**Kick-off: rainproof six-rotor drone**

Our regional crews map floods, patrol power lines and search for missing people. They fly in the weather that causes the call, and our present machines stay grounded in rain. We run the fleet and pay for its repairs, so a broken rotor unit must not cost us a whole airframe. We need 300 machines a year.

**Ratings**
- Six rotors, 1600 mm wheelbase.
- 12 kg payload under the belly, with take-off mass under the legal 25 kg.
- One hour in the air with 2 kg of payload.
- Hover at 20 kg all-up on 2,200 W, from 44.4 V.
- IP54 in flight.

**Fleet stock that it must take**
- Two battery packs, each 200 x 90 x 64 mm, 2.5 kg, 22.2 V, 25 Ah, with a 12 mm plug on top.
- Outrunner motors, 87 mm across and 27 mm high, with four M4 threads on a 36 mm circle. Each gives 73 N with our 28-inch propellers, is rated at 1.4 N m and must be cooled by air.
- A satellite antenna with compass, 58 mm across, 37 g. It needs open sky and distance from battery currents.

**Use**
- For transport, the body on its landing gear fits a bay of 800 x 800 x 550 mm. Loose pieces, propellers apart, are at most 650 mm long.
- Two people make it ready in a field, in gloves, without tools. They must not be able to put a rotor where its direction of turn is wrong.
- The depot changes a motor or its controller with hand tools.
- The payload face is flat, at least 200 mm across, with 250 mm clear to the ground.
- It survives a level landing at 1 m/s.

**Cost**
Aim for 2,500 dollars for the bare frame, without motors, controllers, packs and avionics. Processes and suppliers are open.

**Design reasoning**

**What the brief loads**

Six motors give 6 x 73 = 438 N. My mass budget is 9.65 kg with packs, plus 0.66 kg of propellers and 12 kg of payload: 22.3 kg. The metal parts may bring the first figure to about 10.6 kg, so I check hover at 23.3 kg, or 38 N a rotor. Full thrust is then 1.9 times the weight. Hover takes about 1.3 N m at 36 N, so 1.37 N m at 38 N, just inside the motor's 1.4.

**1. A hollow hull carries the load and keeps the rain out**

The usual layout is two flat plates with arm clamps and a loose cover. The cover then carries nothing, and six arms and their leads must each be sealed through it. I choose a closed hull with six stubs, so the skin does both jobs.

The packs lie side by side, and their rounded corners reach a circle of 266 mm. This sets the 272 mm hatch and, around it, a body 364 mm across.

Moulded carbon would be lighter but needs hours of lay-up for each hull. The cost aim decides for two pressings of 0.76 mm 5052-H32, welded at the waist; 300 a year share the dies. The weld lies in the plane of the arms, where upward bending stresses a stub least. The halves are drawn without annealing, which would cost the skin half its strength. At the stub's rivet holes full thrust gives 73 x 496 / 1,117 mm³ = 32 MPa. At the skin's worst place I estimate up to 117 MPa in hard flight at 20 kg, so about 136 at 23.3 kg, against a yield of at least 160; this is still to be tested. Beside the weld, heat leaves about half that yield, so the stress there must be worked out too.

Inside, six trusses run into the stubs and six ladder ribs prop the hatch ring. They are 2 mm phenolic laminate, which is light, bonds well and needs no tooling. A 0.8 mm bed of epoxy paste takes up the pressings' scatter.

**2. Arms that pull out, not fold**

An arm hinged at the same joint would reach 852 - 338 = 514 mm. Folded down, with 122 mm of body above the arms, it makes 636 mm against the bay's 550. Folded sideways, it needs leads and a seal across a hinge. So each arm plugs in and is held by a hand-turned M45 x 2 collar. A broken arm is replaced alone.

A 36 mm spigot, 26 mm long with 0.15 mm of play, carries the bending: 73 x 462 = 34 N m, or at most 34,000 / 1,297 mm³ = 26 MPa at its O-ring groove, before the groove's sharp corners raise it. Fatigue and creep there are to be tested. Socket and plug are moulded in PBT-GF30, which hardly swells when wet, so the fit holds. An O-ring seals the joint.

**3. The joint knows which way its rotor turns**

A 4 mm pin stands 55 degrees to one side of upright for anticlockwise rotors and 55 to the other for clockwise ones. A wrong arm, held upright, stops 9.8 mm short. The contacts engage over 6.8 mm and the thread over 8.5 mm, so neither starts. Coloured marks would cost less but rely on the crew.

**4. A thin arm tube, because of vibration**

The tube is 6061-T6, 38.1 x 0.5 mm. At the rivet holes, if it took the load without the plug inside, full thrust gives 73 x 442 / 502 mm³ = 64 MPa, far below yield.

Stiffness decides the wall. At 11.3 kg an empty hover needs 18.5 N a rotor, or √(18.5 / (0.06 x 1.225 x 0.711⁴)) = 31 turns a second. I estimate the arm's sideways mode on its coupling and hull at 26 Hz. A thicker wall would lift it towards the hover speed.

**5. Motor and controller out in the air**

The sealed body has no cooling air, so each speed controller sits under its motor in an open pod, which also drains. Only plus, minus and throttle cross the joint. A milled 6061 carrier, bonded 26 mm into the tube and pinned, takes the thrust. The pod is therefore only a fairing, blown in 1.2 mm polycarbonate.

**6. Payload and legs share four studs**

Each M4 stud clamps floor, leg and bottom board in one column. The 226 mm bottom board is 1.52 mm 7075-T6, since users will drill it. A yoke joins each left and right leg, so in a level landing its web, not the thin floor, bears the bending.

The legs are bent 7075-T6 tube, 15.875 x 1.3 mm, and act as springs. Standing at 22.3 kg, each sees 55 N x 221 mm / 201 mm³ = 60 MPa at the yoke's mouth, about an eighth of yield.

**7. Lid, compass and radio**

The polycarbonate canopy has a rear hinge and a front draw latch. A sponge gasket, 5 mm high and squeezed by a third, pushes with 4,350 mm² x 15 kPa = 65 N. An aluminium ring in the rim stiffens the lid against warping. A membrane vent lets the body breathe.

The compass stands on a folding mast at the front, on the left as one faces the latch. The main leads run side by side on the other side of the body. The radio aerials hang outside, because aluminium shuts radio in.

**Making**
- Hull halves: drawn, trimmed, welded, then drilled and painted. Hatch ring: laser-cut 5052, spot-welded.
- Ribs, ring halves, centre board, doubler, pads and motor seats: routed laminate, with inner corners rounded or relieved for the cutter.
- Sockets, plugs and collars (PA6-GF30): injection moulded with draft; threads and fits turned afterwards.
- Canopy: vacuum formed. Pods: blown and trimmed.
- Arm tubes, skids and mast: sawn. Legs: bent while soft, then aged.
- Carriers, yokes, tees, mast foot and knuckle: machined from bar. Antenna seat: turned.
- Bottom board, canopy ring and sponge gasket: laser-cut. Bung in the arm: die-cut rubber. Power board: heavy copper on FR4.
- Bought: motors, controllers, packs, avionics, connectors, hinge, latch, seals and fasteners.

**Assembly and service**
1. Weld the hull; fit hinge and mast foot.
2. Set ribs, doubler and pads through the hatch; fill the beds.
3. Bond and rivet the sockets, with hands alternating.
4. Bond the landing gear on a flat table and bolt it on.
5. Fit the power board and avionics. Every lead to the power board ends in a plug or lug.
6. Fit posts, studs and bottom board, then ring halves and centre board.
7. Fit gasket, canopy, latch, mast and lamp.
8. Build the arms, push them home and tighten the collars.

No cable runs outside an arm. At the depot the controller comes off downwards, and the motor's four screws are then reached from below.

**Check against the brief**
- Wheelbase: met, 1600 mm; propeller tips pass 89 mm apart.
- 12 kg payload under 25 kg: met for mass, at 22.3 kg by budget and 23.3 kg as I expect it. Weigh the first machine. The bottom board's stress under 12 kg isn't shown yet; work it out with the gimbal's holes. Long hover within the motors' rating is to be tested: torque has only 2 % to spare at the heavier figure, and a payload about 15 mm off centre uses that up (0.74 N x 3 x 800 mm / 118 N).
- One hour with 2 kg: missed. The packs hold 1,110 Wh, and at the 13.3 kg that I expect, hover takes 2,200 x (13.3 / 20)^1.5 = 1,190 W. They are flat after 56 minutes, and a landing reserve shortens the flight further. The hour takes 1,190 / 44.4 = 27 Ah before any reserve, so the buyer must settle before release: can the fleet get packs of the same size and weight that hold more than that, or will a shorter flight do?
- 2,200 W at 20 kg: to be tested. Ideal power is 1,140 W, so the drives need 52 % overall.
- IP54: to be tested.
- Fleet packs, motors and antenna: met for fit. Open sky: met, as the antenna's top is only 8 mm lower than the dome's crown, 193 mm away. Motor cooling and compass error are to be tested.
- Transport: met; body 702 x 676 x 500 mm, loose arm about 550 mm.
- Tool-free assembly: missed for the propellers, whose M3 screws need a driver; arms, lid and mast need no tool. Use in gloves is to be tested, as the latch lever is only 11 mm wide.
- Right direction of turn: met for the motors. A wrong arm that is rolled by 110 degrees goes in further, but its contacts stop it 6.8 mm short, with the pod on its side. Missed for the propellers, which fit any motor. Before release, both this and their screws call for quick-release hubs that lock by hand and take only a propeller of the motor's own hand. Their lock must be proven at full thrust and in hard braking, and their mass eats into the 2 % of torque to spare and the flight time. The model doesn't have these hubs yet, nor any propellers: its motors only have the M3 holes for them.
- Motor and controller change: met; two M3 screws and two plugs free the controller, four M4 screws the motor.
- Payload face: met, 226 mm across, with 202 mm free between the studs' washers, and 303 mm clear under the studs. Just outside its front edge a radio aerial hangs lower, to about 240 mm above the ground, so a wider payload must clear it.
- 1 m/s level landing: to be tested; I estimate that the legs yield at 1.5 m/s.
- Cost: not costed. Before release, prices for 300 a year, dies included, must be set against the 2,500 dollars. Pressed hull, routed plates and plain tube serve it.

**Weak spots to mend before release**
- On one skid the floor may yield at about 0.45 m/s. It needs a thicker doubler at the yokes.
- The arm mode, at an estimated 26 Hz, is only about 5 Hz below the empty hover speed. Balance the propellers and make a vibration run first; if the arms shake, the tube must change.
- Full thrust on one rotor alone brings a notch of the hatch ring close to yield. The notches need rounder corners than 0.2 mm, or the ring more than 1.9 mm of thickness.
- About 15 N on the opened lid's free edge starts to bend its ring at the hinge. A hinge wider than 24 mm, or a stay, must take that load.

design.py (build123d, millimetres) builds the pieces and their assembly, and ends with product, the parts list, where each made piece names the folder of its shop programs. Its other words: bodies: what moves as one, the first standing still; joins: how the copies of a body hold; joints: a tree, each at 0 in the pose drawn; after: joints that move first; holds_by: the pair that keeps a setting, or hand, or load; stops: copies that meet at the end of a range; cables: drawn only; order: each copy with the way it comes from, and how far; show: about six seconds of the product at work; comes_out: pulls right out; slack: loose by nature, but captive; in_place: wound, tied or threaded where it sits; carries: the load of its use; yearly: how many are made in a year; spec: the ratings, loads, sizes and flows of such a product; drives: what moves each axis; tools: tool points with their payload. Part 1 of 3:

FILE: design.py
"""Rainproof hexacopter of 1600 mm wheelbase: hollow body with a hatch, six plug-in arms with motor pods, fixed skids."""

import functools
import math

from build123d import *


# ---- Layout. Heights of the body's pieces count from the plane of the arms.
WHEELBASE = 1600
HEIGHT = 500
ARMS = 6
ARM_PITCH = 360 / ARMS
ARM_Z = 378
ROTOR_X = WHEELBASE / 2
RED_ARMS = (1, 2)  # the pair behind the hinge
WHITE_ARMS = (0, 3, 4, 5)
CCW, CW = 1, -1  # a rotor's hand, seen from above; the arm's speed controller and propeller are set to it
HANDS = [CCW, CW] * (ARMS // 2)
BOND = 0.1  # epoxy line between machined faces
FILL = 0.3  # filled epoxy in a round seat of a pressed or blown skin, which strays by as much
WELD_SHRINK = 0.2  # across the body's seam
TRIM = 0.1  # a trimmed edge is drawn so far short of what it meets; epoxy or paint takes that up

# ---- Body shell and canopy
WALL = 0.76
DOME_R = 202
DOME_Z = HEIGHT - ARM_Z - DOME_R  # centre of the sphere that canopy and shoulder share
BODY_R, WAIST_Z = 182, 0
BILGE_R = 35
FLOOR_R, FLOOR_Z = 112, -46
HATCH_D = 272
CANOPY_D, SEAM_Z = 306, 51  # the canopy's edge, which shuts on the tread of the rim's step
TREAD_R, LEDGE_R, LEDGE_Z, STEP_R = 150, 148, 52.5, 1.6
HATCH_RING_R, HATCH_RING_T = 147, 1.9
VENT_AT, VENT_HOLE, VENT_D, VENT_T = (-26, -88), 3, 10, 0.3
CANOPY_WALL = 1.05
LID_RING_R, LID_RING_T, LID_BEVEL = 128, 1.52, 1
GASKET_T, GASKET_R, GASKET_SQUEEZE = 5, (136.1, 141.1), 0.33  # inside the hinge; 26 % are left where the lid gives most
LID_GAP = GASKET_T * (1 - GASKET_SQUEEZE)  # the canopy's flat ring stands this far over the ledge
STUB_R, STUB_TIP_R = 32, 23
STUB_TAPER = (228, 300)
STUB_END = 321
STUB_BLEND = 20
STUB_RIVET_X = 304

# ---- Arm coupling, along its own z from the joint face
JOINT_X = 338
THREAD_D, THREAD_PITCH, THREAD_L = 45, 2, 8.5  # M45 x 2
RELIEF_D, RELIEF_W, LAND_D, MOUTH_D = 42, 3, 44.6, 45.2  # the relief holds the collar's friction ring
FRICTION_D, FRICTION_CORD = 41, 2
SOCKET_FLANGE_D, SOCKET_FLANGE_T = 49, 4
SOCKET_L, SOCKET_BACK_D = 44, 39.5
SPIGOT_D, SPIGOT_L, SPIGOT_PLAY = 36, 26, 0.15
BULKHEAD_T, BULKHEAD_GAP = 2.5, 2.2
BLEED_D, BLEED_R, BLEED_AZ = 2.5, 13, 135  # lets the air behind the seal into the body
PLUG_FLANGE_D, PLUG_FLANGE_T = 42, 4
PLUG_SHANK_L, PLUG_BORE_D = 28, 30
SEAL_D, SEAL_CORD, SEAL_Z = 33, 1.5, -19
GROOVE_D, GROOVE_W = 33.6, 2
KEY_D, KEY_L, KEY_R, KEY_AZ = 4, 20, 12.5, 55  # one pin, between two rivets, at +KEY_AZ for a CCW rotor and -KEY_AZ for a CW one, takes only an arm of that hand, and one way up
KEY_HOLE, KEY_BOSS_D, KEY_BOSS_L = 4.03, 8, 5.5
KEY_WAY, KEY_WAY_L, KEY_LEAD_IN = (4.9, 4.08), 11, 0.5  # a radial slot, so that the spigot alone centres the arm
CONTACT_W, CONTACT_T, CONTACT_L, CONTACT_PITCH, CONTACT_CORNER = 22, 8, 12, 7, 0.5  # flanged, polarised three-pole connector
CONTACT_LIP, CONTACT_FLANGE, CONTACT_FLOAT, CONTACT_BARB = 2, 1, 0.4, 0.5  # the body's half floats, so that no load of the arm reaches it
BULLET_D, BULLET_L = 3.5, 7
COLLAR_D, COLLAR_Z, COLLAR_LIP = 52, -12.5, 3
FLUTES, FLUTE_W, FLUTE_DEPTH, FLUTE_Z = 18, 3.5, 1, -8
SKIN_RIVETS, SKIN_RIVET_D, SKIN_HOLE_D, SKIN_HEAD_D, SKIN_HEAD_H = 4, 2.4, 2.5, 5, 0.7  # blind rivets, ISO 15977
SKIN_GRIP, SKIN_RIVET_L = 3.5, 6
DRAFT, CORE_DRAFT, COLLAR_DRAFT = 0.6, 1, 1.5  # degrees
ROOT_R = 1  # where a bulkhead meets its wall

# ---- Arm, pod and motor
TUBE_D, TUBE_WALL = 38.1, 0.5
TUBE_X, TUBE_END = JOINT_X + PLUG_FLANGE_T, 751
TUBE_RIVET_X = 358
POD_WALL = 1.2
POD_D, POD_H, POD_MOUTH = 105, 60, 92
NECK_D, NECK_L, NECK_BLEND, NECK_CHAMFER = 43, 88, 7, 0.8
NECK_BORE, NECK_SHOULDER = TUBE_D + 2 * BOND, (73, 80)  # the neck narrows here to the land that is bonded on the tube
SEAT_Z, SEAT_T, SEAT_W, SEAT_BORE = 9, 1.5, 90, 22  # SEAT_Z: its top face; air and rain pass its two flats
SEAT_NOTCH_X, SEAT_NOTCH_W = 28, 20  # for the motor's leads
CARRIER_X, CARRIER_BORE, CARRIER_END_T = (-75, 19), 35, 2  # from the rotor's axis
CARRIER_RING_BORE, CARRIER_RING_L = 33, 11  # the thick part that holds pins and bung
CARRIER_PIN_D, CARRIER_PIN_L, CARRIER_PIN_X, CARRIER_PIN_FIT = 3, 6, -54, (2.98, 3.03)  # tight in the carrier, free in the tube
DECK_T, DECK_BORE, CHANNEL_W, CHANNEL_Z, CHANNEL_R, LUG_D = 2, 14, 33.2, -6, 3.3, 7
BUNG_T, BUNG_SQUEEZE, LEAD_D, LEAD_HOLE, LEAD_Z = 3, 0.4, 3, 5.5, -8  # the bung holds each lead well clear of its hole in the carrier
ESC_SIZE, ESC_SCREW_Y, ESC_SEAT = (26, 62, 12), 13, 6  # under the carrier, in the air that passes the pod
MOTOR_D, MOTOR_H, MOTOR_PCD = 87, 27, 36  # 8108 outrunner, four M4 in its base
STATOR_D, STATOR_H, STATOR_Z, STATOR_TEETH = 81, 8, 9, 36
MOTOR_HUB_D, MOTOR_FOOT_D, MOTOR_FOOT_T = 30, 46, 6
BEARING_BORE, BEARING_D, BEARING_W, BEARING_Z = 15, 24, 5, (2, 15)  # 6802
PROP_PCD, HUB_PCD, BELL_SPOKES = 23, 30, 5  # twice four M3 for a 28 to 30 inch propeller

PLATE_T, THIN_T = 2, 1.5
INNER_FLOOR_Z = FLOOR_Z + WALL
DOUBLER_Z = INNER_FLOOR_Z + THIN_T
DOUBLER_R, DOUBLER_WAIST, DOUBLER_SPAN = 111, (16, 42), 64
PAD_SIZE, PAD_AT = (39, 56), (59, 37)
POST_AT, POST_L = (84, 64), 20
RING_Z = DOUBLER_Z + POST_L
RING_R, RING_SPAN = (100, 118), 63
SPARE_D, SPARE_AZ = 2.5, (52, 56)  # small holes over the middle of the ring
BOARD_Z = RING_Z + PLATE_T
CENTRE_BOARD_D, BOTTOM_BOARD_D = 266, 226
BOTTOM_T = 1.52
LONG_SLOT, LONG_SLOT_X = (96, 13), (16, 46)
STRAP_SLOT, STRAP_SLOT_ROWS, STRAP_X = (35, 5), (65, 82, 98, 114), 35
RIB_X, RIB_POST_X, RIB_END, RIB_KNEE_R = 80, HATCH_D / 2, 215, 6
RIB_WINDOWS = [[(87, -39), (87, -29), (102, -29)], [(96, -39), (109, -30), (122, -39)],
               [(148, -14), (148, 6), (166, -14)], [(144, 17), (144, 41), (166, 27)], [(153, 11), (175, 20), (175, -14)],
               [(182, -23), (182, 18), (205, -23)], [(187, 23), (209, 23), (209, -16)]]
TAB_W, TAB_H, TAB_PLAY, TAB_RELIEF = 10, 1.5, 0.2, 1.7  # ribs and rings are slotted into each other
HATCH_RING_Z = LEDGE_Z - WALL - HATCH_RING_T
RIB_GAP, BED_W = 2 * FILL + WELD_SHRINK, 4  # a rib touches one face only; a bed of epoxy paste fills this gap to the rest of the hull
RIB_TOP, RIB_RAMP, LADDER_TOP = HATCH_RING_Z - RIB_GAP, 8, HATCH_RING_Z - BOND
LADDER_R, LADDER_W, LADDER_TOP_W = RIB_POST_X, 38, 50
LADDER_WINDOW_W, LADDER_WINDOWS = 25, [(-28, -9), (-1, 19), (26, 42)]
CORNER_R = 2  # left by the router
M3_HOLE, M4_HOLE = 3.4, 4.5

LEG_D, LEG_WALL = 15.875, 1.3
LEG_ROOT, LEG_RUN = 18, 17  # straight before and after the stud
LEG_BENDS = [(85, 30), (340, 50)]  # radius, angle
LEG_SPLAY = 8
MOUNT_SIDE, MOUNT_MOUTH, MOUNT_BORE, MOUNT_BACK = 18, 14, 16, 23
MOUNT_SCREW_X, MOUNT_THREAD_L, MOUNT_BOSS_D, YOKE_WEB, YOKE_R = -30, 11, 11, 4.5, 5
SKID_D, SKID_WALL, SKID_L = 11.112, 1, 696
SKID_CAP_T = 3
TEE_D, TEE_L, TEE_BORE, TEE_SHOULDER = 16, 24, 11.3, 14
TEE_SPIGOT_D, TEE_SPIGOT_L, TEE_HOLLOW = LEG_D - 2 * LEG_WALL - 3 * BOND, 16, 10
STUD_L, STUD_IN = 40, 9
LEG_Z = FLOOR_Z - MOUNT_SIDE / 2
BOTTOM_Z = FLOOR_Z - MOUNT_SIDE - BOTTOM_T

# ---- Hinge and latch
LEAF_T = 0.8
HINGE_W, HINGE_Y, LEAF_Y, KNUCKLE_D, HINGE_PIN_D = 24, 154.5, 141.2, 4.4, 2
HINGE_Z = LEDGE_Z + LID_GAP / 2
HINGE_RIVET_X, HINGE_RIVET_Y, HINGE_OPEN = (8.5, 4.5), 143.4, 190.5  # the leaves' rivet heads pass each other; open, the dome lies on two stubs
NOTCH_W, NOTCH_Y = 26, 147
RIVET_D, RIVET_HOLE = 2, 2.1
LATCH_S, LATCH_RIVET_Y = -14, (-5.5, -0.7)  # s: along the dome, upward from the seam
LEVER_W, LEVER_L, LEVER_PIVOT, LEVER_OPEN = 11.2, 23, (4.5, 4.2), 90
LOOP_W, LOOP_WIRE, LOOP_PIVOT, LOOP_STRETCH = 15, 1.6, (-6, 3.6), 0.3  # shut, the loop is so much too short for its hook
KEEPER_S, KEEPER_RIVET_X, KEEPER_HOOK = 13, 5, (-8, 2.6)
EYELET_R, EYELET_AZ, EYELET_D = 142, -66, 6

# ---- Antenna, lamp and grommets
MAST_AZ, MAST_R, MAST_D, MAST_L, MAST_FOLD = 211, 193, 4, 91, 90
FOOT_W, FOOT_H, FOOT_T, FOOT_CORNER = 32, 20, 3.5, 4
FOOT_LUG, FOOT_LUG_T, FOOT_STOP_Y = 10, 5, 3.5
FOOT_SCREW_AZ, FOOT_SCREW_DIP = 3.7, 10  # two screws above the seam and two below it, from inside
MAST_KNUCKLE, MAST_KNUCKLE_H, MAST_ROOT, MAST_PIVOT_HOLE = 8, 16, 6, 3.1  # heights from the pivot
THUMB_D, THUMB_T, THUMB_L = 12, 2.5, 12
MAST_TIE_Z, MAST_LEAD_Y = 80, 3.5
ANTENNA_D, ANTENNA_H = 58, 15
ANTENNA_SEAT_D, ANTENNA_SEAT_T, ANTENNA_BOSS_D, ANTENNA_BOSS_L = 22, 2, 8, 10
LAMP_SIZE, LAMP_Z = (21, 20, 7), -12
GROMMET_HOLE, GROMMET_D, GROMMET_LIP, THIN_LEAD_D, BELLY_PCD = 9, 12, 1.5, 2, 3.6
TIE_T, TIE_W = 1, 2.5
SIDE_GROMMET_AZ, SIDE_GROMMET_DIP = 219, 22
BELLY_GROMMET_R, BELLY_GROMMET_AZ = 126, -86
AERIAL_D, AERIAL_L = 1.8, 31  # a quarter wave at 2.4 GHz
AERIAL_ROOTS, AERIAL_LEAN, AERIAL_SWINGS = [(8, -126, -100), (16, -126, -110)], 23, (-75, 18)  # degrees to the left, and to the rear

# ---- Electrics under the canopy
PACK_SIZE, PACK_Y, CUSHION_T = (200, 90, 64), 45.5, 6
PACK_Z = BOARD_Z + PLATE_T + CUSHION_T
PACK_PLUG_SIZE, PACK_PLUG_X, PACK_POLE_Y = (22, 28, 12), 70, 6
STRAP_W, STRAP_T = 20, 1.2
FUSE_SIZE, FUSE_X = (13, 38, 9), 113
PCB_D, PCB_T, PCB_POST_L, PCB_HOLE_R, PCB_HOLE_AZ = 96, 2, 6, 38, (40, 160, 280)
PCB_Z = DOUBLER_Z + PCB_POST_L
PCB_TOP = PCB_Z + PCB_T
PCB_OUT_AT, PCB_SIGNAL_AT = (47, 7.5), (0, 22)  # mouths of the board's sockets
SEAL_WASHER_D, SEAL_WASHER_T = 7.5, 1
SUPPLY_AZ, SUPPLY_D, TERMINAL_AT, TERMINAL_SIZE = -18, 6, (-12, 7), (10, 10, 6)  # plus and minus leave side by side, away from the compass
TERMINAL_PINS, TERMINAL_PITCH, TERMINAL_HOLE = 4, 2.54, 1.5  # pins a side
OUT_LEG_BACK, OUT_LEG_PITCH, OUT_LEG_HOLE, OUT_PIN_BACK, OUT_PIN_HOLE = 16.35, 7.2, 2.7, 12.7, 2  # legs of an XT60IPW, behind its mouth
LUG_T, LUG_L, LUG_BARREL_L = 1.5, 17, 10
# Keyed plugs: width, thickness, length of the grip, length of the nose, length of a board's socket
POD_PLUG, BOARD_PLUG = (22, 8, 13, 7), (15.5, 8.4, 11, 8, 17)  # MR60, XT60I
GH_POLES, GH_PITCH = {"Receiver": 3, "Lamp": 4, "Module": 6, "Ribbon": 8, "Antenna": 10}, 1.25  # JST GH; no plug fits the socket of another lead
GH_PLUG = {name: (GH_PITCH * poles + 3, 4.3, 3, 3, 4) for name, poles in GH_POLES.items()}
RIBBON_PLUG = GH_PLUG["Ribbon"]
COAX_PLUG, COAX_PIN_D = (3.5, 3.5, 6, 2.7), 2.4  # MMCX
PILOT_SIZE, PILOT_Y, PILOT_FOAM = (48, 34, 14), 93, 2
PILOT_PORT_X = {"Antenna": -14, "Lamp": -1, "Receiver": 8}
MODULE_SIZE, MODULE_R, MODULE_PORT_AT = (36, 28, 16), 74, (-8, 13)  # the power module, in the main leads
SUPPLY_Z = -31  # of the main leads under the centre board
RECEIVER_SIZE, RECEIVER_Y, RECEIVER_COAX_X = (22, 34, 9), -72, (-5, 5)

WHITE, RED, CARBON, BLACK, ANODISED = "#ecece9 paint", "#c8141a paint", "#1d1e20 plastic", "black plastic", "#1a1a1c anodised"
UP = (Align.CENTER, Align.CENTER, Align.MIN)
DOWN = (Align.CENTER, Align.CENTER, Align.MAX)
FLIP = Rot(180, 0, 0)
X, Y, Z = Vector(1, 0, 0), Vector(0, 1, 0), Vector(0, 0, 1)


# ================================================================ Places
def polar(r, degrees):
    return Vector(r * math.cos(math.radians(degrees)), r * math.sin(math.radians(degrees)))


def drafted(length, degrees=DRAFT):
    return length * math.tan(math.radians(degrees))


SEAM_TILT = math.degrees(math.acos((SEAM_Z - DOME_Z) / DOME_R))
NOSE_R = (DOME_R + BODY_R - (WAIST_Z - DOME_Z) ** 2 / (DOME_R - BODY_R)) / 2  # tangent to dome and waist
BELLY_R = ((BODY_R - BILGE_R - FLOOR_R) ** 2 / (WAIST_Z - FLOOR_Z - BILGE_R) + WAIST_Z - FLOOR_Z + BILGE_R) / 2  # tangent to floor and bilge


def on_dome(s, x=0):
    """On the dome at the latch, s above the seam and x to the side; z points outward."""
    return (Pos(0, 0, DOME_Z) * Rot(SEAM_TILT - math.degrees(s / DOME_R), 0, 0)
            * Rot(0, math.degrees(x / DOME_R), 0) * Pos(0, 0, DOME_R))


def on_waist(azimuth, dip=0):
    """On the body's widest line, or dip degrees under it (over it, if negative); z points outward."""
    curve = BILGE_R if dip >= 0 else NOSE_R
    return Rot(0, 0, azimuth) * Pos(BODY_R - curve, 0, WAIST_Z) * Rot(0, 90 + dip, 0) * Pos(0, 0, curve)


def on_belly(r, azimuth):
    """On the belly's curve; z points outward."""
    lean = math.degrees(math.asin((r - FLOOR_R) / BELLY_R))
    return Rot(0, 0, azimuth) * Pos(FLOOR_R, 0, FLOOR_Z + BELLY_R) * Rot(0, 180 - lean, 0) * Pos(0, 0, BELLY_R)


def round_arm(x, r):
    """The four skin rivets at x along an arm: above, below and on each side."""
    return [Pos(x, 0, 0) * Rot(k * 360 / SKIN_RIVETS, 0, 0) * Pos(0, 0, r) for k in range(SKIN_RIVETS)]


def port(at, out):
    """The mouth of a level socket; z points out of it."""
    return Location(Plane(at, x_dir=Z.cross(out), z_dir=out))


BODY = Pos(0, 0, ARM_Z)
SPOKES = [Rot(0, 0, k * ARM_PITCH) for k in range(ARMS)]
ARM = [BODY * spoke for spoke in SPOKES]
BAY = [arm * Rot(0, 0, ARM_PITCH / 2) for arm in ARM]  # between two stubs
JOINT = Location(Plane((JOINT_X, 0, 0), x_dir=(0, 0, 1), z_dir=(1, 0, 0)))
KEYS = {hand: polar(KEY_R, hand * KEY_AZ) for hand in (CCW, CW)}
POD = Pos(ROTOR_X, 0, 0)
MOTOR = POD * Pos(0, 0, SEAT_Z)
DECK_Z, DECK_X = SEAT_Z - SEAT_T, -SEAT_W / 2
BUNG_X = DECK_X - CARRIER_END_T - BUNG_T
CARRIER_PINS = [port((CARRIER_PIN_X, s * TUBE_D / 2, 0), Y * s) for s in (1, -1)]
POLES = (-CONTACT_PITCH, 0, CONTACT_PITCH)
ESC = POD * Pos(0, 0, CHANNEL_Z)
ESC_SCREWS = [(0, s * ESC_SCREW_Y) for s in (1, -1)]
ESC_PORTS = [port((s * ESC_SIZE[0] / 2, 0, -ESC_SIZE[2] / 2), X * s) for s in (-1, 1)]  # supply, phases
MOTOR_HOLES = [polar(MOTOR_PCD / 2, 45 + 90 * k) for k in range(4)]
CORNERS = [(1, 1), (-1, 1), (-1, -1), (1, -1)]
POSTS = [(sx * POST_AT[0], sy * POST_AT[1]) for sx, sy in CORNERS]
MOUNTS = [Pos(*post, LEG_Z) * Rot(0, 0, 90 - sx * 90 + sx * sy * LEG_SPLAY) for post, (sx, sy) in zip(POSTS, CORNERS)]
MOUNT_SCREWS = [tuple((mount * Pos(MOUNT_SCREW_X, 0, 0)).position)[:2] for mount in MOUNTS]
YOKE_MOUTHS = [Pos(0, 0, -LEG_Z) * mount * Pos(MOUNT_MOUTH, 0, 0) * Rot(0, 90, 0) for mount in MOUNTS[:2]]
LATCH = on_dome(LATCH_S) * Pos(0, -sum(LATCH_RIVET_Y) / 2, 0)
KEEPER = on_dome(KEEPER_S)
LOOP_TIP = (LATCH.inverse() * KEEPER * Pos(0, *KEEPER_HOOK)).position
BODY_RIVETS = [LATCH * Pos(0, y, 0) for y in LATCH_RIVET_Y]
HINGE_RIVETS = [Pos(s * HINGE_RIVET_X[0], HINGE_RIVET_Y, LEDGE_Z) for s in (-1, 1)]
KEEPER_RIVETS = [on_dome(KEEPER_S, s * KEEPER_RIVET_X) for s in (-1, 1)]
LID_Z = LEDGE_Z + LID_GAP
LEAF_RIVETS = [Pos(s * HINGE_RIVET_X[1], HINGE_RIVET_Y, LID_Z + LID_RING_T) for s in (-1, 1)]
FOOT_SCREWS = [on_waist(MAST_AZ + s * FOOT_SCREW_AZ, t * FOOT_SCREW_DIP) for s, t in CORNERS]
EYELET = Pos(polar(EYELET_R, EYELET_AZ)) * Pos(0, 0, LEDGE_Z)
GROMMETS = [on_waist(SIDE_GROMMET_AZ, SIDE_GROMMET_DIP), on_belly(BELLY_GROMMET_R, BELLY_GROMMET_AZ)]
BELLY_BORES = [polar(BELLY_PCD / 2, a) for a in (180, -60, 60)]  # the lamp's lead and those of the two aerials
AERIALS = [Pos(*root) * Rot(swing, 0, 0) * Rot(0, 180 + AERIAL_LEAN, 0) for root, swing in zip(AERIAL_ROOTS, AERIAL_SWINGS)]  # z points to the tip
MAST = BODY * Rot(0, 0, MAST_AZ) * Pos(MAST_R, 0, WAIST_Z)  # on the pivot; x points away from the body
MAST_TOP = MAST_ROOT + MAST_L
SPARE_R = sum(RING_R) / 2
PCB_HOLES = [polar(PCB_HOLE_R, a) for a in PCB_HOLE_AZ]
BOARD_PORTS = [spoke * port((*PCB_OUT_AT, PCB_TOP + BOARD_PLUG[1] / 2), X) for spoke in SPOKES]
SUPPLY = Rot(0, 0, SUPPLY_AZ)
TERMINALS = [SUPPLY * Pos(TERMINAL_AT[0], s * TERMINAL_AT[1], PCB_TOP) for s in (1, -1)]  # plus, minus
PILOT = Pos(0, PILOT_Y, INNER_FLOOR_Z + PILOT_FOAM)
PILOT_RIBBON = port((0, -PILOT_SIZE[1] / 2, PILOT_SIZE[2] / 4), -Y)
PILOT_PORTS = {name: port((x, -PILOT_SIZE[1] / 2, 0.75 * PILOT_SIZE[2]), -Y) for name, x in PILOT_PORT_X.items()}
PILOT_PORTS["Module"] = port((PILOT_SIZE[0] / 2, 6, 0.75 * PILOT_SIZE[2]), X)
MODULE = SUPPLY * Pos(MODULE_R, 0, DOUBLER_Z + PLATE_T)
MODULE_PORT = port((MODULE_PORT_AT[0], MODULE_SIZE[1] / 2, MODULE_PORT_AT[1]), Y)
RECEIVER = Pos(0, RECEIVER_Y, INNER_FLOOR_Z)
RECEIVER_PORT = port((RECEIVER_SIZE[0] / 2, 0, RECEIVER_SIZE[2] / 2), X)
RECEIVER_COAX = [port((x, -RECEIVER_SIZE[1] / 2, RECEIVER_SIZE[2] / 2), -Y) for x in RECEIVER_COAX_X]
GH_PORTS = {name: [PILOT * at] for name, at in {"Ribbon": PILOT_RIBBON, **PILOT_PORTS}.items()}  # each lead's plugs; the first is on the flight controller
GH_PORTS["Ribbon"].append(port((*PCB_SIGNAL_AT, PCB_TOP + RIBBON_PLUG[1] / 2), Y))
GH_PORTS["Module"].append(MODULE * MODULE_PORT)
GH_PORTS["Receiver"].append(RECEIVER * RECEIVER_PORT)
COAX_PORTS = [RECEIVER * at for at in RECEIVER_COAX]

# Each splayed leg is rolled in its socket so that its foot stands square to the skid.
LEG_SWEEP = sum(angle for _, angle in LEG_BENDS)
LEG_ROLL = math.degrees(math.asin(math.tan(math.radians(LEG_SPLAY)) / math.tan(math.radians(LEG_SWEEP))))
LEGS = [BODY * mount * Rot(-sx * sy * LEG_ROLL, 0, 0) for mount, (sx, sy) in zip(MOUNTS, CORNERS)]
LEG_KNEE = Pos(LEG_RUN, 0, 0)  # where the last bend ends; x points down the leg
for bend_r, bend_angle in LEG_BENDS:
    LEG_KNEE *= Pos(0, 0, -bend_r) * Rot(0, bend_angle, 0) * Pos(0, 0, bend_r)
LEG_SHIN = ((LEGS[0] * LEG_KNEE).position.Z - TEE_D / 2) / -Plane(LEGS[0] * LEG_KNEE).x_dir.Z - TEE_SHOULDER
TEES = [Location(Plane((leg * LEG_KNEE * Pos(LEG_SHIN + TEE_SHOULDER, 0, 0)).position, x_dir=(0, 1, 0), z_dir=-Plane(leg * LEG_KNEE).x_dir))
        for leg in LEGS]
SKID_X = TEES[0].position.X


# ================================================================ Shared shapes
def turned(*points):
    """A solid of revolution about z from (radius, z) corners."""
    with BuildPart() as solid:
        with BuildSketch(Plane.XZ):
            Polygon(*points, align=None)
        revolve(axis=Axis.Z)
    return solid.part


def hull_section(inset):
    """Half the body's upright section between two stubs, inset from the skin."""
    bilge, nose = Vector(BODY_R - BILGE_R, WAIST_Z), Vector(BODY_R - NOSE_R, WAIST_Z)
    belly, dome = Vector(FLOOR_R, FLOOR_Z + BELLY_R), Vector(0, DOME_Z)
    floor_edge = Vector(FLOOR_R, FLOOR_Z + inset)
    chine = bilge + (bilge - belly).normalized() * (BILGE_R - inset)
    waist = Vector(BODY_R - inset, WAIST_Z)
    shoulder = nose + (nose - dome).normalized() * (NOSE_R - inset)
    tread = Vector(math.sqrt((DOME_R - inset) ** 2 - (SEAM_Z - inset - DOME_Z) ** 2), SEAM_Z - inset)
    shift = inset * math.tan(math.atan2(LEDGE_Z - SEAM_Z, TREAD_R - LEDGE_R) / 2)
    riser, ledge = Vector(TREAD_R - shift, tread.Y), Vector(LEDGE_R - shift, LEDGE_Z - inset)
    with BuildSketch() as section:
        with BuildLine():
            RadiusArc(floor_edge, chine, inset - BELLY_R)
            RadiusArc(chine, waist, inset - BILGE_R)
            RadiusArc(waist, shoulder, inset - NOSE_R)
            RadiusArc(shoulder, tread, inset - DOME_R)
            Polyline(tread, riser, ledge, (0, ledge.Y), (0, floor_edge.Y), floor_edge)
        make_face()
        for corner, radius in ((tread, STEP_R - inset), (riser, STEP_R - WALL + inset), (ledge, STEP_R - inset)):
            fillet(section.vertices().sort_by_distance(corner)[0], radius)
    return section.sketch


@functools.cache
def hull(inset, end):
    """The body and its six stubs as one closed solid, inset from the skin, with the stubs ending at end."""
    root, tip = STUB_R - inset, STUB_TIP_R - inset
    with BuildPart() as stub:
        with BuildSketch():
            with BuildLine():
                Polyline((STUB_TAPER[1], tip), (end, tip), (end, 0), (FLOOR_R, 0), (FLOOR_R, root), (STUB_TAPER[0], root))
                Spline((STUB_TAPER[0], root), (STUB_TAPER[1], tip), tangents=[(1, 0), (1, 0)])
            make_face()
        revolve(axis=Axis.X)
    with BuildPart() as solid:
        revolve(Plane.XZ * hull_section(inset), axis=Axis.Z)
        with PolarLocations(0, ARMS):
            add(stub.part, rotation=(90, 0, 0))
        roots = [e for e in solid.edges().filter_by(GeomType.BSPLINE) if math.hypot((e @ 0.5).X, (e @ 0.5).Y) < BODY_R + 1]
        fillet(roots, STUB_BLEND + inset)
    return solid.part


def dome_cap(inset, bottom):
    """The dome's sphere, inset from the skin, above the height bottom."""
    with BuildPart() as cap:
        with BuildSketch(Plane.XZ):
            with Locations((0, DOME_Z)):
                Circle(DOME_R - inset)
            with Locations((0, bottom)):
                Rectangle(DOME_R, DOME_R, align=Align.MIN, mode=Mode.INTERSECT)
        revolve(axis=Axis.Z)
    return cap.part


POD_SAG = POD_D / 2 - POD_WALL - POD_MOUTH / 2
POD_ARC_R = ((POD_H / 2) ** 2 + POD_SAG ** 2) / (2 * POD_SAG) + POD_WALL
NECK_LAND_R = NECK_BORE / 2 + POD_WALL


@functools.cache
def pod_barrel(inset, crown, neck_l):
    """The pod as a closed solid, inset from the skin; crown carries the side on past both rims."""
    with BuildPart() as barrel:
        with BuildSketch(Plane.XZ):
            with Locations((POD_D / 2 - POD_ARC_R, 0)):
                Circle(POD_ARC_R - inset)
            Rectangle(POD_D, POD_H + 2 * crown, align=(Align.MIN, Align.CENTER), mode=Mode.INTERSECT)
        revolve(axis=Axis.Z)
        with BuildSketch(Plane.XZ):
            with BuildLine():
                wide, narrow = Vector(-NECK_SHOULDER[0], NECK_D / 2 - inset), Vector(-NECK_SHOULDER[1], NECK_LAND_R - inset)
                Polyline(narrow, (-neck_l, narrow.Y), (-neck_l, 0), (0, 0), (0, wide.Y), wide)
                TangentArc(wide, (wide + narrow) / 2, tangent=(-1, 0))
                TangentArc(narrow, (wide + narrow) / 2, tangent=(1, 0))
            make_face()
        revolve(axis=Axis.X)
        fillet([e for e in barrel.edges().filter_by(GeomType.BSPLINE) if -POD_D / 2 - 1 < (e @ 0.5).X < 0], NECK_BLEND + inset)
    return barrel.part


# ================================================================ Body
def shell_holes():
    """Each drill size with its places on the skin."""
    return [(SKIN_HOLE_D, [spoke * at for spoke in SPOKES for at in round_arm(STUB_RIVET_X, STUB_TIP_R)]),
            (M4_HOLE, [Pos(x, y, FLOOR_Z) * FLIP for x, y in POSTS + MOUNT_SCREWS]), (VENT_HOLE, [Pos(*VENT_AT, FLOOR_Z) * FLIP]),
            (M3_HOLE, [*(Pos(at.X, at.Y, FLOOR_Z) * FLIP for at in PCB_HOLES), *FOOT_SCREWS]),
            (RIVET_HOLE, BODY_RIVETS + HINGE_RIVETS), (EYELET_D, [EYELET]), (GROMMET_HOLE, GROMMETS)]


@functools.cache
def skin():
    """Both pressings as they are when welded and drilled."""
    with BuildPart() as shell:
        add(hull(0, STUB_END - TRIM))
        add(hull(WALL, STUB_END + WALL), mode=Mode.SUBTRACT)
        with Locations((0, 0, LEDGE_Z)):
            Cylinder(HATCH_D / 2, 4 * WALL, mode=Mode.SUBTRACT)
        for d, places in shell_holes():
            with Locations(*places):
                Cylinder(d / 2, 4 * WALL, mode=Mode.SUBTRACT)
    return shell.part


def make_body_shell():
    """The upper pressing, with the hatch."""
    with BuildPart() as shell:
        add(skin())
        split(bisect_by=Plane.XY.offset(WAIST_Z), keep=Keep.TOP)
    return shell.part


def make_belly_shell():
    """The lower pressing, with the floor."""
    with BuildPart() as shell:
        add(skin())
        split(bisect_by=Plane.XY.offset(WAIST_Z), keep=Keep.BOTTOM)
    return shell.part


def hatch_ring_outline():
    """A notch for each stub rib and each ladder rib."""
    with BuildSketch() as outline:
        Circle(HATCH_RING_R)
        Circle(HATCH_D / 2, mode=Mode.SUBTRACT)
        for start, width in ((0, PLATE_T), (ARM_PITCH / 2, TAB_W)):
            with PolarLocations(HATCH_D / 2, ARMS, start):
                RectangleRounded(2 * PLATE_T + 2 * TAB_PLAY, width + TAB_PLAY, TAB_PLAY, mode=Mode.SUBTRACT)
    return outline.sketch


def make_hatch_ring():
    """Spot-welded under the ledge; keeps the hatch round against uneven thrust."""
    with BuildPart() as ring:
        extrude(hatch_ring_outline(), amount=HATCH_RING_T)
        for d, places in ((RIVET_HOLE, HINGE_RIVETS), (EYELET_D, [EYELET])):
            with Locations(*[(at.position.X, at.position.Y) for at in places]):
                Hole(d / 2)
    return ring.part


def make_canopy():
    with BuildPart() as canopy:
        add(dome_cap(0, SEAM_Z + TRIM))
        add(dome_cap(CANOPY_WALL, SEAM_Z - 1), mode=Mode.SUBTRACT)
        Cylinder(CANOPY_D / 2, DOME_R, align=UP, mode=Mode.INTERSECT)
        with BuildSketch(Plane.XY.offset(SEAM_Z)):  # notch for the hinge
            with Locations((0, NOTCH_Y + NOTCH_W / 2)):
                RectangleRounded(NOTCH_W, NOTCH_W, CORNER_R)
        extrude(amount=NOTCH_W, mode=Mode.SUBTRACT)
        with Locations(*KEEPER_RIVETS):
            Cylinder(RIVET_HOLE / 2, 4 * CANOPY_WALL, mode=Mode.SUBTRACT)
    return canopy.part


LID_RING_D = 2 * round(math.sqrt((DOME_R - CANOPY_WALL - BOND) ** 2 - (LID_Z + LID_RING_T - DOME_Z) ** 2) + LID_BEVEL, 1)


def make_canopy_ring():
    """Bonded inside the canopy's rim with a fillet of elastic adhesive: keeps the dome from warping into a saddle, presses the gasket and carries the hinge."""
    with BuildPart() as ring:
        with BuildSketch():
            Circle(LID_RING_D / 2)
        extrude(amount=LID_RING_T)
        chamfer(ring.edges().sort_by(Axis.Z)[-1], LID_BEVEL)
        Hole(LID_RING_R)
        with Locations(*[(at.position.X, at.position.Y) for at in LEAF_RIVETS]):
            Hole(RIVET_HOLE / 2)
    return ring.part


def make_gasket():
    with BuildPart() as gasket:
        with BuildSketch():
            Circle(GASKET_R[1])
            Circle(GASKET_R[0], mode=Mode.SUBTRACT)
        extrude(amount=GASKET_T)
    return gasket.part


def make_floor_doubler():
    """Its six slots take the feet of the stub ribs."""
    horn = polar(DOUBLER_R, DOUBLER_SPAN)
    with BuildPart() as doubler:
        with BuildSketch() as outline:
            with BuildLine():
                for s in (1, -1):
                    ThreePointArc(horn * s, (s * DOUBLER_R, 0), (s * horn.X, -s * horn.Y))
                    Polyline(horn * s, Vector(DOUBLER_WAIST) * s, (-s * DOUBLER_WAIST[0], s * DOUBLER_WAIST[1]), (-s * horn.X, s * horn.Y))
            make_face()
            fillet(outline.vertices(), 2 * CORNER_R)
            with PolarLocations(DOUBLER_R, ARMS):
                SlotOverall(2 * (DOUBLER_R - RIB_X + PLATE_T), PLATE_T + TAB_PLAY, mode=Mode.SUBTRACT)
            with Locations(*POSTS, *MOUNT_SCREWS):
                Circle(M4_HOLE / 2, mode=Mode.SUBTRACT)
            with Locations(*PCB_HOLES):
                Circle(M3_HOLE / 2, mode=Mode.SUBTRACT)
        extrude(amount=THIN_T)
    return doubler.part


def make_floor_pad():
    """Backs a yoke's screw; it is turned over for the opposite hand."""
    with BuildPart() as pad:
        with BuildSketch():
            RectangleRounded(*PAD_SIZE, CORNER_R)
            with Locations(Vector(MOUNT_SCREWS[0]) - Vector(PAD_AT)):
                Circle(M4_HOLE / 2, mode=Mode.SUBTRACT)
        extrude(amount=PLATE_T)
    return pad.part


def rib_profile(gap):
    """The body's section through a stub, gap inside the skin and the hatch ring, as far as a stub rib reaches."""
    inset, top = WALL + gap, HATCH_RING_Z - gap
    tongue = STUB_R - inset
    with BuildSketch() as profile:
        add(hull_section(inset))
        Rectangle(RIB_END, 2 * tongue, align=(Align.MIN, Align.CENTER))
        fillet([v for v in profile.vertices() if abs(abs(v.Y) - tongue) < 0.01 and RIB_POST_X < v.X < BODY_R], STUB_BLEND + inset)
        Polygon((RIB_X, FLOOR_Z), (RIB_END, FLOOR_Z), (RIB_END, top), (RIB_POST_X, top), (RIB_POST_X, RING_Z), (RIB_X, RING_Z),
                align=None, mode=Mode.INTERSECT)
    return profile.sketch


def make_stub_rib():
    """Truss that ties floor and hatch ring into a stub. It stands on the flat floor and is pushed outward until its top tab lies in the ring; its y is the body's height."""
    sole, keel = INNER_FLOOR_Z + BOND, INNER_FLOOR_Z + RIB_GAP
    with BuildPart() as rib:
        with BuildSketch() as outline:
            add(rib_profile(RIB_GAP))
            Polygon((RIB_X, sole), (FLOOR_R - RIB_RAMP, sole), (FLOOR_R, keel), (RIB_X, keel), align=None)
            fillet(outline.vertices().sort_by_distance((RIB_POST_X, RING_Z, 0))[0], RIB_KNEE_R)
            for x, z, width, height, sides in ((RIB_POST_X + PLATE_T / 2, RIB_TOP, PLATE_T, HATCH_RING_T, (1,)), (SPARE_R, RING_Z, TAB_W, TAB_H, (1, -1))):  # tabs
                with Locations((x, z)):
                    Rectangle(width, 2 * height)
                with Locations(*[(x + s * (width / 2 + TAB_RELIEF), z) for s in sides]):
                    Circle(TAB_RELIEF, mode=Mode.SUBTRACT)
            with BuildSketch(mode=Mode.SUBTRACT) as windows:
                for corners in RIB_WINDOWS:
                    add(Face(Wire.make_polygon(corners)))
                fillet(windows.vertices(), CORNER_R)
        extrude(amount=PLATE_T)
    return rib.part


def make_rib_bed(side):
    """The paste between a stub rib and the skin, above it (side 1) or below it (-1); its y is the body's height."""
    start = RIB_POST_X + PLATE_T + 2 * TAB_RELIEF if side > 0 else FLOOR_R
    with BuildPart() as bed:
        with BuildSketch():
            add(rib_profile(BOND))
            add(rib_profile(RIB_GAP), mode=Mode.SUBTRACT)
            with Locations((start, 0)):
                Rectangle(RIB_END, BODY_R, align=(Align.MIN, Align.MIN if side > 0 else Align.MAX), mode=Mode.INTERSECT)
        extrude(amount=BED_W / 2, both=True)
    return bed.part


def ladder_foot():
    """Three points of the arc that follows the belly under a ladder."""
    return [(x, FLOOR_Z + BELLY_R - math.sqrt((BELLY_R - WALL - RIB_GAP) ** 2 - (math.hypot(LADDER_R + PLATE_T, x) - FLOOR_R) ** 2))
            for x in (-LADDER_W / 2, 0, LADDER_W / 2)]


def make_ladder_bed():
    """The paste between a ladder's foot and the belly."""
    left, middle, right = ladder_foot()
    with BuildPart() as bed:
        with BuildSketch(Plane.YZ.offset(LADDER_R + PLATE_T / 2)):
            with BuildLine():
                ThreePointArc(left, middle, right)
                Polyline(right, (right[0], FLOOR_Z), (left[0], FLOOR_Z), left)
            make_face()
        extrude(amount=BED_W / 2, both=True)
        revolve(Plane.XZ * hull_section(WALL + BOND / 2), axis=Axis.Z, mode=Mode.INTERSECT)
    return bed.part


def make_ladder_rib():
    """Props the hatch ring on the belly between two stubs. It is held up against the ring, with its tab in a notch, while its bed hardens; its y is the body's height."""
    foot, flare = ladder_foot(), (LADDER_TOP_W - LADDER_W) / 2
    with BuildPart() as rib:
        with BuildSketch() as outline:
            with BuildLine():
                ThreePointArc(*foot)
                for s, end in ((1, foot[2]), (-1, foot[0])):
                    Polyline(end, (end[0], LADDER_TOP - 2 * flare), (s * LADDER_TOP_W / 2, LADDER_TOP - flare / 2), (s * LADDER_TOP_W / 2, LADDER_TOP), (0, LADDER_TOP))
            make_face()
            fillet([v for v in outline.vertices() if abs(v.Y - LADDER_TOP + 2 * flare) < 0.01], flare)
            with Locations((0, LADDER_TOP)):
                Rectangle(TAB_W, 2 * TAB_H)
                with GridLocations(TAB_W + 2 * TAB_RELIEF, 0, 2, 1):
                    Circle(TAB_RELIEF, mode=Mode.SUBTRACT)
            for low, high in LADDER_WINDOWS:
                with Locations((0, (low + high) / 2)):
                    RectangleRounded(LADDER_WINDOW_W, high - low, CORNER_R, mode=Mode.SUBTRACT)
        extrude(amount=PLATE_T)
    return rib.part

def make_ring_half():
    """Lies on three stub ribs and takes their tabs."""
    with BuildPart() as ring:
        with BuildSketch():
            with BuildLine():
                for r in RING_R:
                    CenterArc((0, 0), r, -RING_SPAN, 2 * RING_SPAN)
                for s in (-1, 1):
                    Line(polar(RING_R[0], s * RING_SPAN), polar(RING_R[1], s * RING_SPAN))
            make_face()
            with PolarLocations(SPARE_R, 3, -ARM_PITCH, 3 * ARM_PITCH):
                SlotCenterToCenter(TAB_W, PLATE_T + TAB_PLAY, mode=Mode.SUBTRACT)
            with Locations(POSTS[0], POSTS[3]):
                Circle(M4_HOLE / 2, mode=Mode.SUBTRACT)
            with Locations(*[polar(SPARE_R, s * SPARE_AZ[0]) for s in (1, -1)]):
                Circle(SPARE_D / 2, mode=Mode.SUBTRACT)
        extrude(amount=PLATE_T)
    return ring.part


def make_centre_board():
    with BuildPart() as board:
        with BuildSketch():
            Circle(CENTRE_BOARD_D / 2)
            with Locations(*[(s * x, 0) for x in LONG_SLOT_X for s in (-1, 1)]):
                SlotOverall(*LONG_SLOT, rotation=90, mode=Mode.SUBTRACT)
            with PolarLocations(0, 4):
                with Locations(*[(s * STRAP_X, y) for y in STRAP_SLOT_ROWS for s in (-1, 1)]):
                    SlotOverall(*STRAP_SLOT, mode=Mode.SUBTRACT)
            with Locations(*[polar(s * SPARE_R, t * a) for s, t in CORNERS for a in SPARE_AZ]):
                Circle(SPARE_D / 2, mode=Mode.SUBTRACT)
            with Locations(*POSTS):
                Circle(M4_HOLE / 2, mode=Mode.SUBTRACT)
        extrude(amount=PLATE_T)
    return board.part


def make_bottom_board():
    """The payload face; the user drills it for his gimbal."""
    with BuildPart() as board:
        with BuildSketch():
            Circle(BOTTOM_BOARD_D / 2)
            with Locations(*POSTS):
                Circle(M4_HOLE / 2, mode=Mode.SUBTRACT)
        extrude(amount=BOTTOM_T)
    return board.part


def make_power_board():
    with BuildPart() as board:
        with BuildSketch():
            Circle(PCB_D / 2)
            with Locations(*PCB_HOLES):
                Circle(3.2 / 2, mode=Mode.SUBTRACT)
            for back, d, count in ((OUT_LEG_BACK, OUT_LEG_HOLE, 2), (OUT_PIN_BACK, OUT_PIN_HOLE, 1)):
                with Locations(*[spoke * Pos(PCB_OUT_AT[0] - back, PCB_OUT_AT[1]) for spoke in SPOKES]):
                    with GridLocations(0, OUT_LEG_PITCH, 1, count):
                        Circle(d / 2, mode=Mode.SUBTRACT)
            with Locations(*[Pos(0, 0, -PCB_TOP) * at for at in TERMINALS]):
                with GridLocations(TERMINAL_PITCH, TERMINAL_PITCH, TERMINAL_PINS, TERMINAL_PINS):
                    Circle(TERMINAL_HOLE / 2, mode=Mode.SUBTRACT)
        extrude(amount=PCB_T)
    return board.part


# ================================================================ Arm coupling
SOCKET_SHOULDER = STUB_END - JOINT_X
SOCKET_FLOOR = -SPIGOT_L - BULKHEAD_GAP
SOCKET_SHANK_R = STUB_TIP_R - WALL - FILL
PLUG_SHANK_R = TUBE_D / 2 - TUBE_WALL - 1.5 * BOND
COLLAR_END = PLUG_FLANGE_T + COLLAR_LIP
LEAD_IN = 0.6


def skin_holes(x, r):
    """Places of the rivet holes in a socket or plug."""
    return [JOINT.inverse() * at for at in round_arm(x, r)]


def contact_outline(margin):
    """The connector's body, margin larger all round: square at the plus pole and round at the minus pole, so that each half goes in one way round only."""
    with BuildSketch() as outline:
        SlotOverall(CONTACT_W + 2 * margin, CONTACT_T + 2 * margin)
        RectangleRounded(CONTACT_W / 2 + margin, CONTACT_T + 2 * margin, CONTACT_CORNER + margin, align=(Align.MAX, Align.CENTER))
    return outline.sketch


def socket_moulding(hand):
    """The socket without its drilled holes."""
    back = SOCKET_FLOOR - BULKHEAD_T
    with BuildPart() as socket:
        with BuildSketch(Plane.XZ) as section:
            Polygon((0, back), (SOCKET_BACK_D / 2 - drafted(SOCKET_L + back), back), (SOCKET_BACK_D / 2, -SOCKET_L),
                    (SOCKET_SHANK_R - drafted(SOCKET_L + SOCKET_SHOULDER) - LEAD_IN, -SOCKET_L),
                    (SOCKET_SHANK_R - drafted(SOCKET_L + SOCKET_SHOULDER), LEAD_IN - SOCKET_L), (SOCKET_SHANK_R, SOCKET_SHOULDER),
                    (SOCKET_FLANGE_D / 2, SOCKET_SHOULDER), (SOCKET_FLANGE_D / 2 - drafted(SOCKET_FLANGE_T), SOCKET_SHOULDER + SOCKET_FLANGE_T),
                    (LAND_D / 2, SOCKET_SHOULDER + SOCKET_FLANGE_T), (LAND_D / 2, -THREAD_L - RELIEF_W),
                    (RELIEF_D / 2, -THREAD_L - RELIEF_W), (RELIEF_D / 2, -THREAD_L), (THREAD_D / 2, -THREAD_L),
                    (THREAD_D / 2, -THREAD_PITCH * 0.7), (THREAD_D / 2 - THREAD_PITCH * 0.7, 0),
                    (SPIGOT_D / 2 + LEAD_IN, 0), (SPIGOT_D / 2, -2 * LEAD_IN), (SPIGOT_D / 2, SOCKET_FLOOR), (0, SOCKET_FLOOR), align=None)
            fillet([v for v in section.vertices() if v.X > 1 and abs(v.Y - back) < 0.01], ROOT_R)
        revolve(axis=Axis.Z)
        with Locations(KEYS[hand] + Z * back):
            Cone(KEY_BOSS_D / 2 - 2 * drafted(KEY_BOSS_L), KEY_BOSS_D / 2, KEY_BOSS_L, align=DOWN)
        with BuildSketch(Plane.XY.offset(back)):
            add(contact_outline(CONTACT_FLOAT))
            with Locations(polar(BLEED_R, BLEED_AZ)):
                Circle(BLEED_D / 2)
        extrude(amount=BULKHEAD_T, mode=Mode.SUBTRACT)
    return socket.part


def make_socket(hand=CCW):
    """Bonded and riveted into a stub; takes the plug's spigot inside and the collar outside."""
    with BuildPart() as socket:
        add(socket_moulding(hand))
        with Locations(KEYS[hand] + Z * SOCKET_FLOOR):
            Hole(KEY_HOLE / 2, BULKHEAD_T + KEY_BOSS_L)
        with Locations(*skin_holes(STUB_RIVET_X, STUB_TIP_R)):
            Cylinder(SKIN_HOLE_D / 2, SKIN_GRIP + 1, align=DOWN, mode=Mode.SUBTRACT)
    return socket.part


def make_cw_socket():
    """Its key pin stands on the other side of the connector, and stops a CCW arm before contacts or collar engage."""
    return make_socket(CW)


def plug_moulding(hand):
    """The plug without its drilled holes and its key slot."""
    spigot, end, floor = (SPIGOT_D - SPIGOT_PLAY) / 2, PLUG_FLANGE_T + PLUG_SHANK_L, BULKHEAD_T - SPIGOT_L
    tip = PLUG_SHANK_R - drafted(PLUG_SHANK_L)
    with BuildPart() as plug:
        with BuildSketch(Plane.XZ) as section:
            Polygon((0, -SPIGOT_L), (spigot - LEAD_IN, -SPIGOT_L), (spigot, LEAD_IN - SPIGOT_L), (spigot, 0), (PLUG_FLANGE_D / 2, 0),
                    (PLUG_FLANGE_D / 2 - drafted(PLUG_FLANGE_T), PLUG_FLANGE_T), (PLUG_SHANK_R, PLUG_FLANGE_T), (tip, end - LEAD_IN), (tip - LEAD_IN, end),
                    (PLUG_BORE_D / 2 + drafted(end - floor, CORE_DRAFT), end), (PLUG_BORE_D / 2, floor), (0, floor), align=None)
            fillet([v for v in section.vertices() if v.X > 1 and abs(v.Y - floor) < 0.01], ROOT_R)
            with Locations((GROOVE_D / 2, SEAL_Z)):  # O-ring groove
                Rectangle(GROOVE_W, GROOVE_W, align=(Align.MIN, Align.CENTER), mode=Mode.SUBTRACT)
        revolve(axis=Axis.Z)
        with Locations(KEYS[hand] + Z * floor):  # keeps the key's slot blind, and the bulkhead tight
            Cone(KEY_BOSS_D / 2, KEY_BOSS_D / 2 - 2 * drafted(KEY_WAY_L), KEY_WAY_L, align=UP)
        with BuildSketch(Plane.XY.offset(-SPIGOT_L)):
            add(contact_outline(BOND / 2))
        extrude(amount=BULKHEAD_T, mode=Mode.SUBTRACT)
    return plug.part


def make_plug(hand=CCW):
    """Bonded and riveted into an arm tube; its spigot carries the arm's bending."""
    with BuildPart() as plug:
        add(plug_moulding(hand))
        with BuildSketch(Plane.XY.offset(-SPIGOT_L)):
            with Locations(KEYS[hand]):
                SlotOverall(*KEY_WAY, rotation=hand * KEY_AZ)
        extrude(amount=KEY_WAY_L, mode=Mode.SUBTRACT)
        chamfer(plug.faces().sort_by(Axis.Z)[0].inner_wires().sort_by_distance(KEYS[hand])[0].edges(), KEY_LEAD_IN)
        with Locations(*skin_holes(TUBE_RIVET_X, TUBE_D / 2)):
            Cylinder(SKIN_HOLE_D / 2, SKIN_GRIP + 1, align=DOWN, mode=Mode.SUBTRACT)
    return plug.part


def make_cw_plug():
    """Its key slot lies on the other side of the connector, so it goes into a CW socket only."""
    return make_plug(CW)


def collar_outside():
    """The collar's fluted outside as a full solid."""
    top = COLLAR_D / 2 - drafted(COLLAR_END - COLLAR_Z, COLLAR_DRAFT)
    with BuildPart() as grip:
        with BuildSketch(Plane.XZ):
            Polygon((0, COLLAR_Z), (COLLAR_D / 2, COLLAR_Z), (top, COLLAR_END - LEAD_IN), (top - LEAD_IN, COLLAR_END), (0, COLLAR_END), align=None)
        revolve(axis=Axis.Z)
        with BuildSketch(Plane.XY.offset(FLUTE_Z)):
            with PolarLocations(COLLAR_D / 2 - FLUTE_DEPTH + FLUTE_W / 2, FLUTES):
                RectangleRounded(FLUTE_W, FLUTE_W, FLUTE_DEPTH)
        extrude(amount=COLLAR_END - FLUTE_Z, taper=-COLLAR_DRAFT, mode=Mode.SUBTRACT)
    return grip.part


COLLAR_BORE = TUBE_D + 2 * SKIN_HEAD_H + 0.4  # passes the rivet heads


def make_collar():
    """Stays on the arm, behind the plug's flange, and draws that against the socket."""
    with BuildPart() as collar:
        add(collar_outside())
        with BuildSketch(Plane.XZ):
            Polygon((0, COLLAR_Z), (MOUTH_D / 2 + LEAD_IN, COLLAR_Z), (MOUTH_D / 2, COLLAR_Z + LEAD_IN), (MOUTH_D / 2, -THREAD_L),
                    (THREAD_D / 2, -THREAD_L), (THREAD_D / 2, PLUG_FLANGE_T), (COLLAR_BORE / 2, PLUG_FLANGE_T),
                    (COLLAR_BORE / 2, COLLAR_END), (0, COLLAR_END), align=None)
        revolve(axis=Axis.Z, mode=Mode.SUBTRACT)
    return collar.part


# ================================================================ Arm
def make_arm_tube():
    with BuildPart() as tube:
        with BuildSketch(Plane.YZ):
            Circle(TUBE_D / 2)
            Circle(TUBE_D / 2 - TUBE_WALL, mode=Mode.SUBTRACT)
        extrude(amount=TUBE_END - TUBE_X)
        with Locations(*round_arm(TUBE_RIVET_X - TUBE_X, TUBE_D / 2)):
            Cylinder(SKIN_HOLE_D / 2, 4 * TUBE_WALL, mode=Mode.SUBTRACT)
        with Locations(*[Pos(ROTOR_X - TUBE_X, 0, 0) * at for at in CARRIER_PINS]):
            Cylinder(CARRIER_PIN_FIT[1] / 2, 4 * TUBE_WALL, mode=Mode.SUBTRACT)
    return tube.part


CARRIER_D, CARRIER_SHOULDER = TUBE_D - 2 * TUBE_WALL - 2 * BOND, TUBE_END - ROTOR_X
CARRIER_FLOOR, CARRIER_LEAD_IN = DECK_X - CARRIER_END_T, 0.4


def carrier_channel():
    """The hollow under the carrier's deck, with a lug for each screw of the speed controller; it runs out past the free end."""
    with BuildSketch() as channel:
        with Locations((DECK_X, 0)):
            Rectangle(CARRIER_X[1] - DECK_X + 3 * CHANNEL_R, CHANNEL_W, align=(Align.MIN, Align.CENTER))
        with GridLocations(0, CHANNEL_W, 1, 2):
            SlotCenterToCenter(CHANNEL_W - 2 * ESC_SCREW_Y, LUG_D, rotation=90, mode=Mode.SUBTRACT)
        fillet([v for v in channel.vertices() if abs(v.Y) > CHANNEL_W / 2 - 0.01], CHANNEL_R)
    return channel.sketch


def make_motor_carrier():
    """Bonded and pinned in the tube up to its shoulder; its origin lies on the rotor's axis. It passes the pod's neck."""
    (start, end), spigot, ring = CARRIER_X, CARRIER_D / 2, CARRIER_FLOOR - CARRIER_RING_L
    with BuildPart() as carrier:
        with BuildSketch():
            Polygon((start, CARRIER_BORE / 2), (ring, CARRIER_BORE / 2), (ring, CARRIER_RING_BORE / 2), (CARRIER_FLOOR, CARRIER_RING_BORE / 2),
                    (CARRIER_FLOOR, 0), (end, 0), (end, TUBE_D / 2), (CARRIER_SHOULDER, TUBE_D / 2), (CARRIER_SHOULDER, spigot),
                    (start + CARRIER_LEAD_IN, spigot), (start, spigot - CARRIER_LEAD_IN), align=None)
        revolve(axis=Axis.X)
        for z, side in ((DECK_Z, Align.MIN), (CHANNEL_Z, Align.MAX)):
            with Locations((DECK_X, 0, z)):
                Box(SEAT_W, TUBE_D, TUBE_D, align=(Align.MIN, Align.CENTER, side), mode=Mode.SUBTRACT)
        extrude(Pos(0, 0, CHANNEL_Z) * carrier_channel(), amount=DECK_Z - DECK_T - CHANNEL_Z, mode=Mode.SUBTRACT)
        Hole(DECK_BORE / 2)
        with Locations(*MOTOR_HOLES):
            Hole(M4_HOLE / 2)
        with Locations(*[Pos(*at, CHANNEL_Z) * FLIP for at in ESC_SCREWS]):  # M3
            CounterBoreHole(2.5 / 2, 3 / 2, ESC_SEAT + 2)
        with Locations(*CARRIER_PINS):
            Hole(CARRIER_PIN_FIT[0] / 2, CARRIER_PIN_L)
        with BuildSketch(Plane.YZ.offset(CARRIER_FLOOR)):
            with Locations(*[(y, LEAD_Z) for y in POLES]):
                Circle(LEAD_HOLE / 2)
        extrude(amount=CARRIER_END_T, mode=Mode.SUBTRACT)
    return carrier.part


def make_bung():
    """Squeezed into the carrier against its end wall, it closes the tube round each of the three leads."""
    with BuildPart() as bung:
        with BuildSketch():
            Circle((CARRIER_RING_BORE + BUNG_SQUEEZE) / 2)
            with Locations(*[(y, LEAD_Z) for y in POLES]):
                Circle(LEAD_D / 2, mode=Mode.SUBTRACT)
        extrude(amount=BUNG_T)
    return bung.part


def make_pod():
    """Open above for the motor and below for air and rain."""
    with BuildPart() as pod:
        add(pod_barrel(0, 0, NECK_L))
        chamfer(pod.faces().sort_by(Axis.X)[0].edges(), NECK_CHAMFER)
        add(pod_barrel(POD_WALL, 1, NECK_L + 1), mode=Mode.SUBTRACT)
    return pod.part


def make_motor_seat():
    """Goes into the pod on edge and is turned flat. The motor's screws clamp it on the carrier, and a fillet of epoxy then joins its rim to the pod."""
    with BuildPart() as seat:
        with BuildSketch():
            Circle(round(POD_D / 2 - POD_ARC_R + math.sqrt((POD_ARC_R - POD_WALL) ** 2 - SEAT_Z ** 2) - FILL / 2, 1))
            Rectangle(SEAT_W, POD_D, mode=Mode.INTERSECT)
            with Locations((SEAT_NOTCH_X, 0)):
                RectangleRounded(SEAT_W, SEAT_NOTCH_W, CORNER_R, align=(Align.MIN, Align.CENTER), mode=Mode.SUBTRACT)
            Circle(SEAT_BORE / 2, mode=Mode.SUBTRACT)
            with Locations(*MOTOR_HOLES):
                Circle(M4_HOLE / 2, mode=Mode.SUBTRACT)
        extrude(amount=SEAT_T)
    return seat.part


# ================================================================ Landing gear
def make_leg():
    with BuildPart() as leg:
        with BuildLine(Plane.XZ) as path:
            run = Line((-LEG_ROOT, 0), (LEG_RUN, 0))
            for radius, angle in LEG_BENDS:
                run = JernArc(run @ 1, run % 1, radius, -angle)
            Line(run @ 1, run @ 1 + run % 1 * LEG_SHIN)
        with BuildSketch(Plane.YZ.offset(-LEG_ROOT)):
            Circle(LEG_D / 2)
            Circle(LEG_D / 2 - LEG_WALL, mode=Mode.SUBTRACT)
        sweep(path=path.line)
        Cylinder(M4_HOLE / 2, 2 * LEG_D, mode=Mode.SUBTRACT)
    return leg.part


def yoke_outline():
    """Two leg sockets and the web between them, seen from above."""
    with BuildSketch() as outline:
        with Locations(*[Pos(0, 0, -LEG_Z) * mount * Pos(MOUNT_MOUTH, 0, 0) for mount in MOUNTS[:2]]):
            Rectangle(MOUNT_MOUTH + MOUNT_BACK, MOUNT_SIDE, align=(Align.MAX, Align.CENTER))
        with Locations(*[Pos(0, 0, -LEG_Z) * mount * Pos(-MOUNT_BACK, 0, 0) for mount in MOUNTS[:2]]):
            Polygon((0, MOUNT_SIDE / 2), (MOUNT_BACK + MOUNT_SCREW_X, MOUNT_BOSS_D / 2), (2 * (MOUNT_BACK + MOUNT_SCREW_X), 0),
                    (MOUNT_BACK + MOUNT_SCREW_X, -MOUNT_BOSS_D / 2), (0, -MOUNT_SIDE / 2), align=None)
        with Locations((0, MOUNT_SCREWS[0][1])):
            Rectangle(2 * MOUNT_SCREWS[0][0], YOKE_WEB)
        fillet(outline.vertices().sort_by(lambda v: abs(v.X))[:4], YOKE_R)
    return outline.sketch
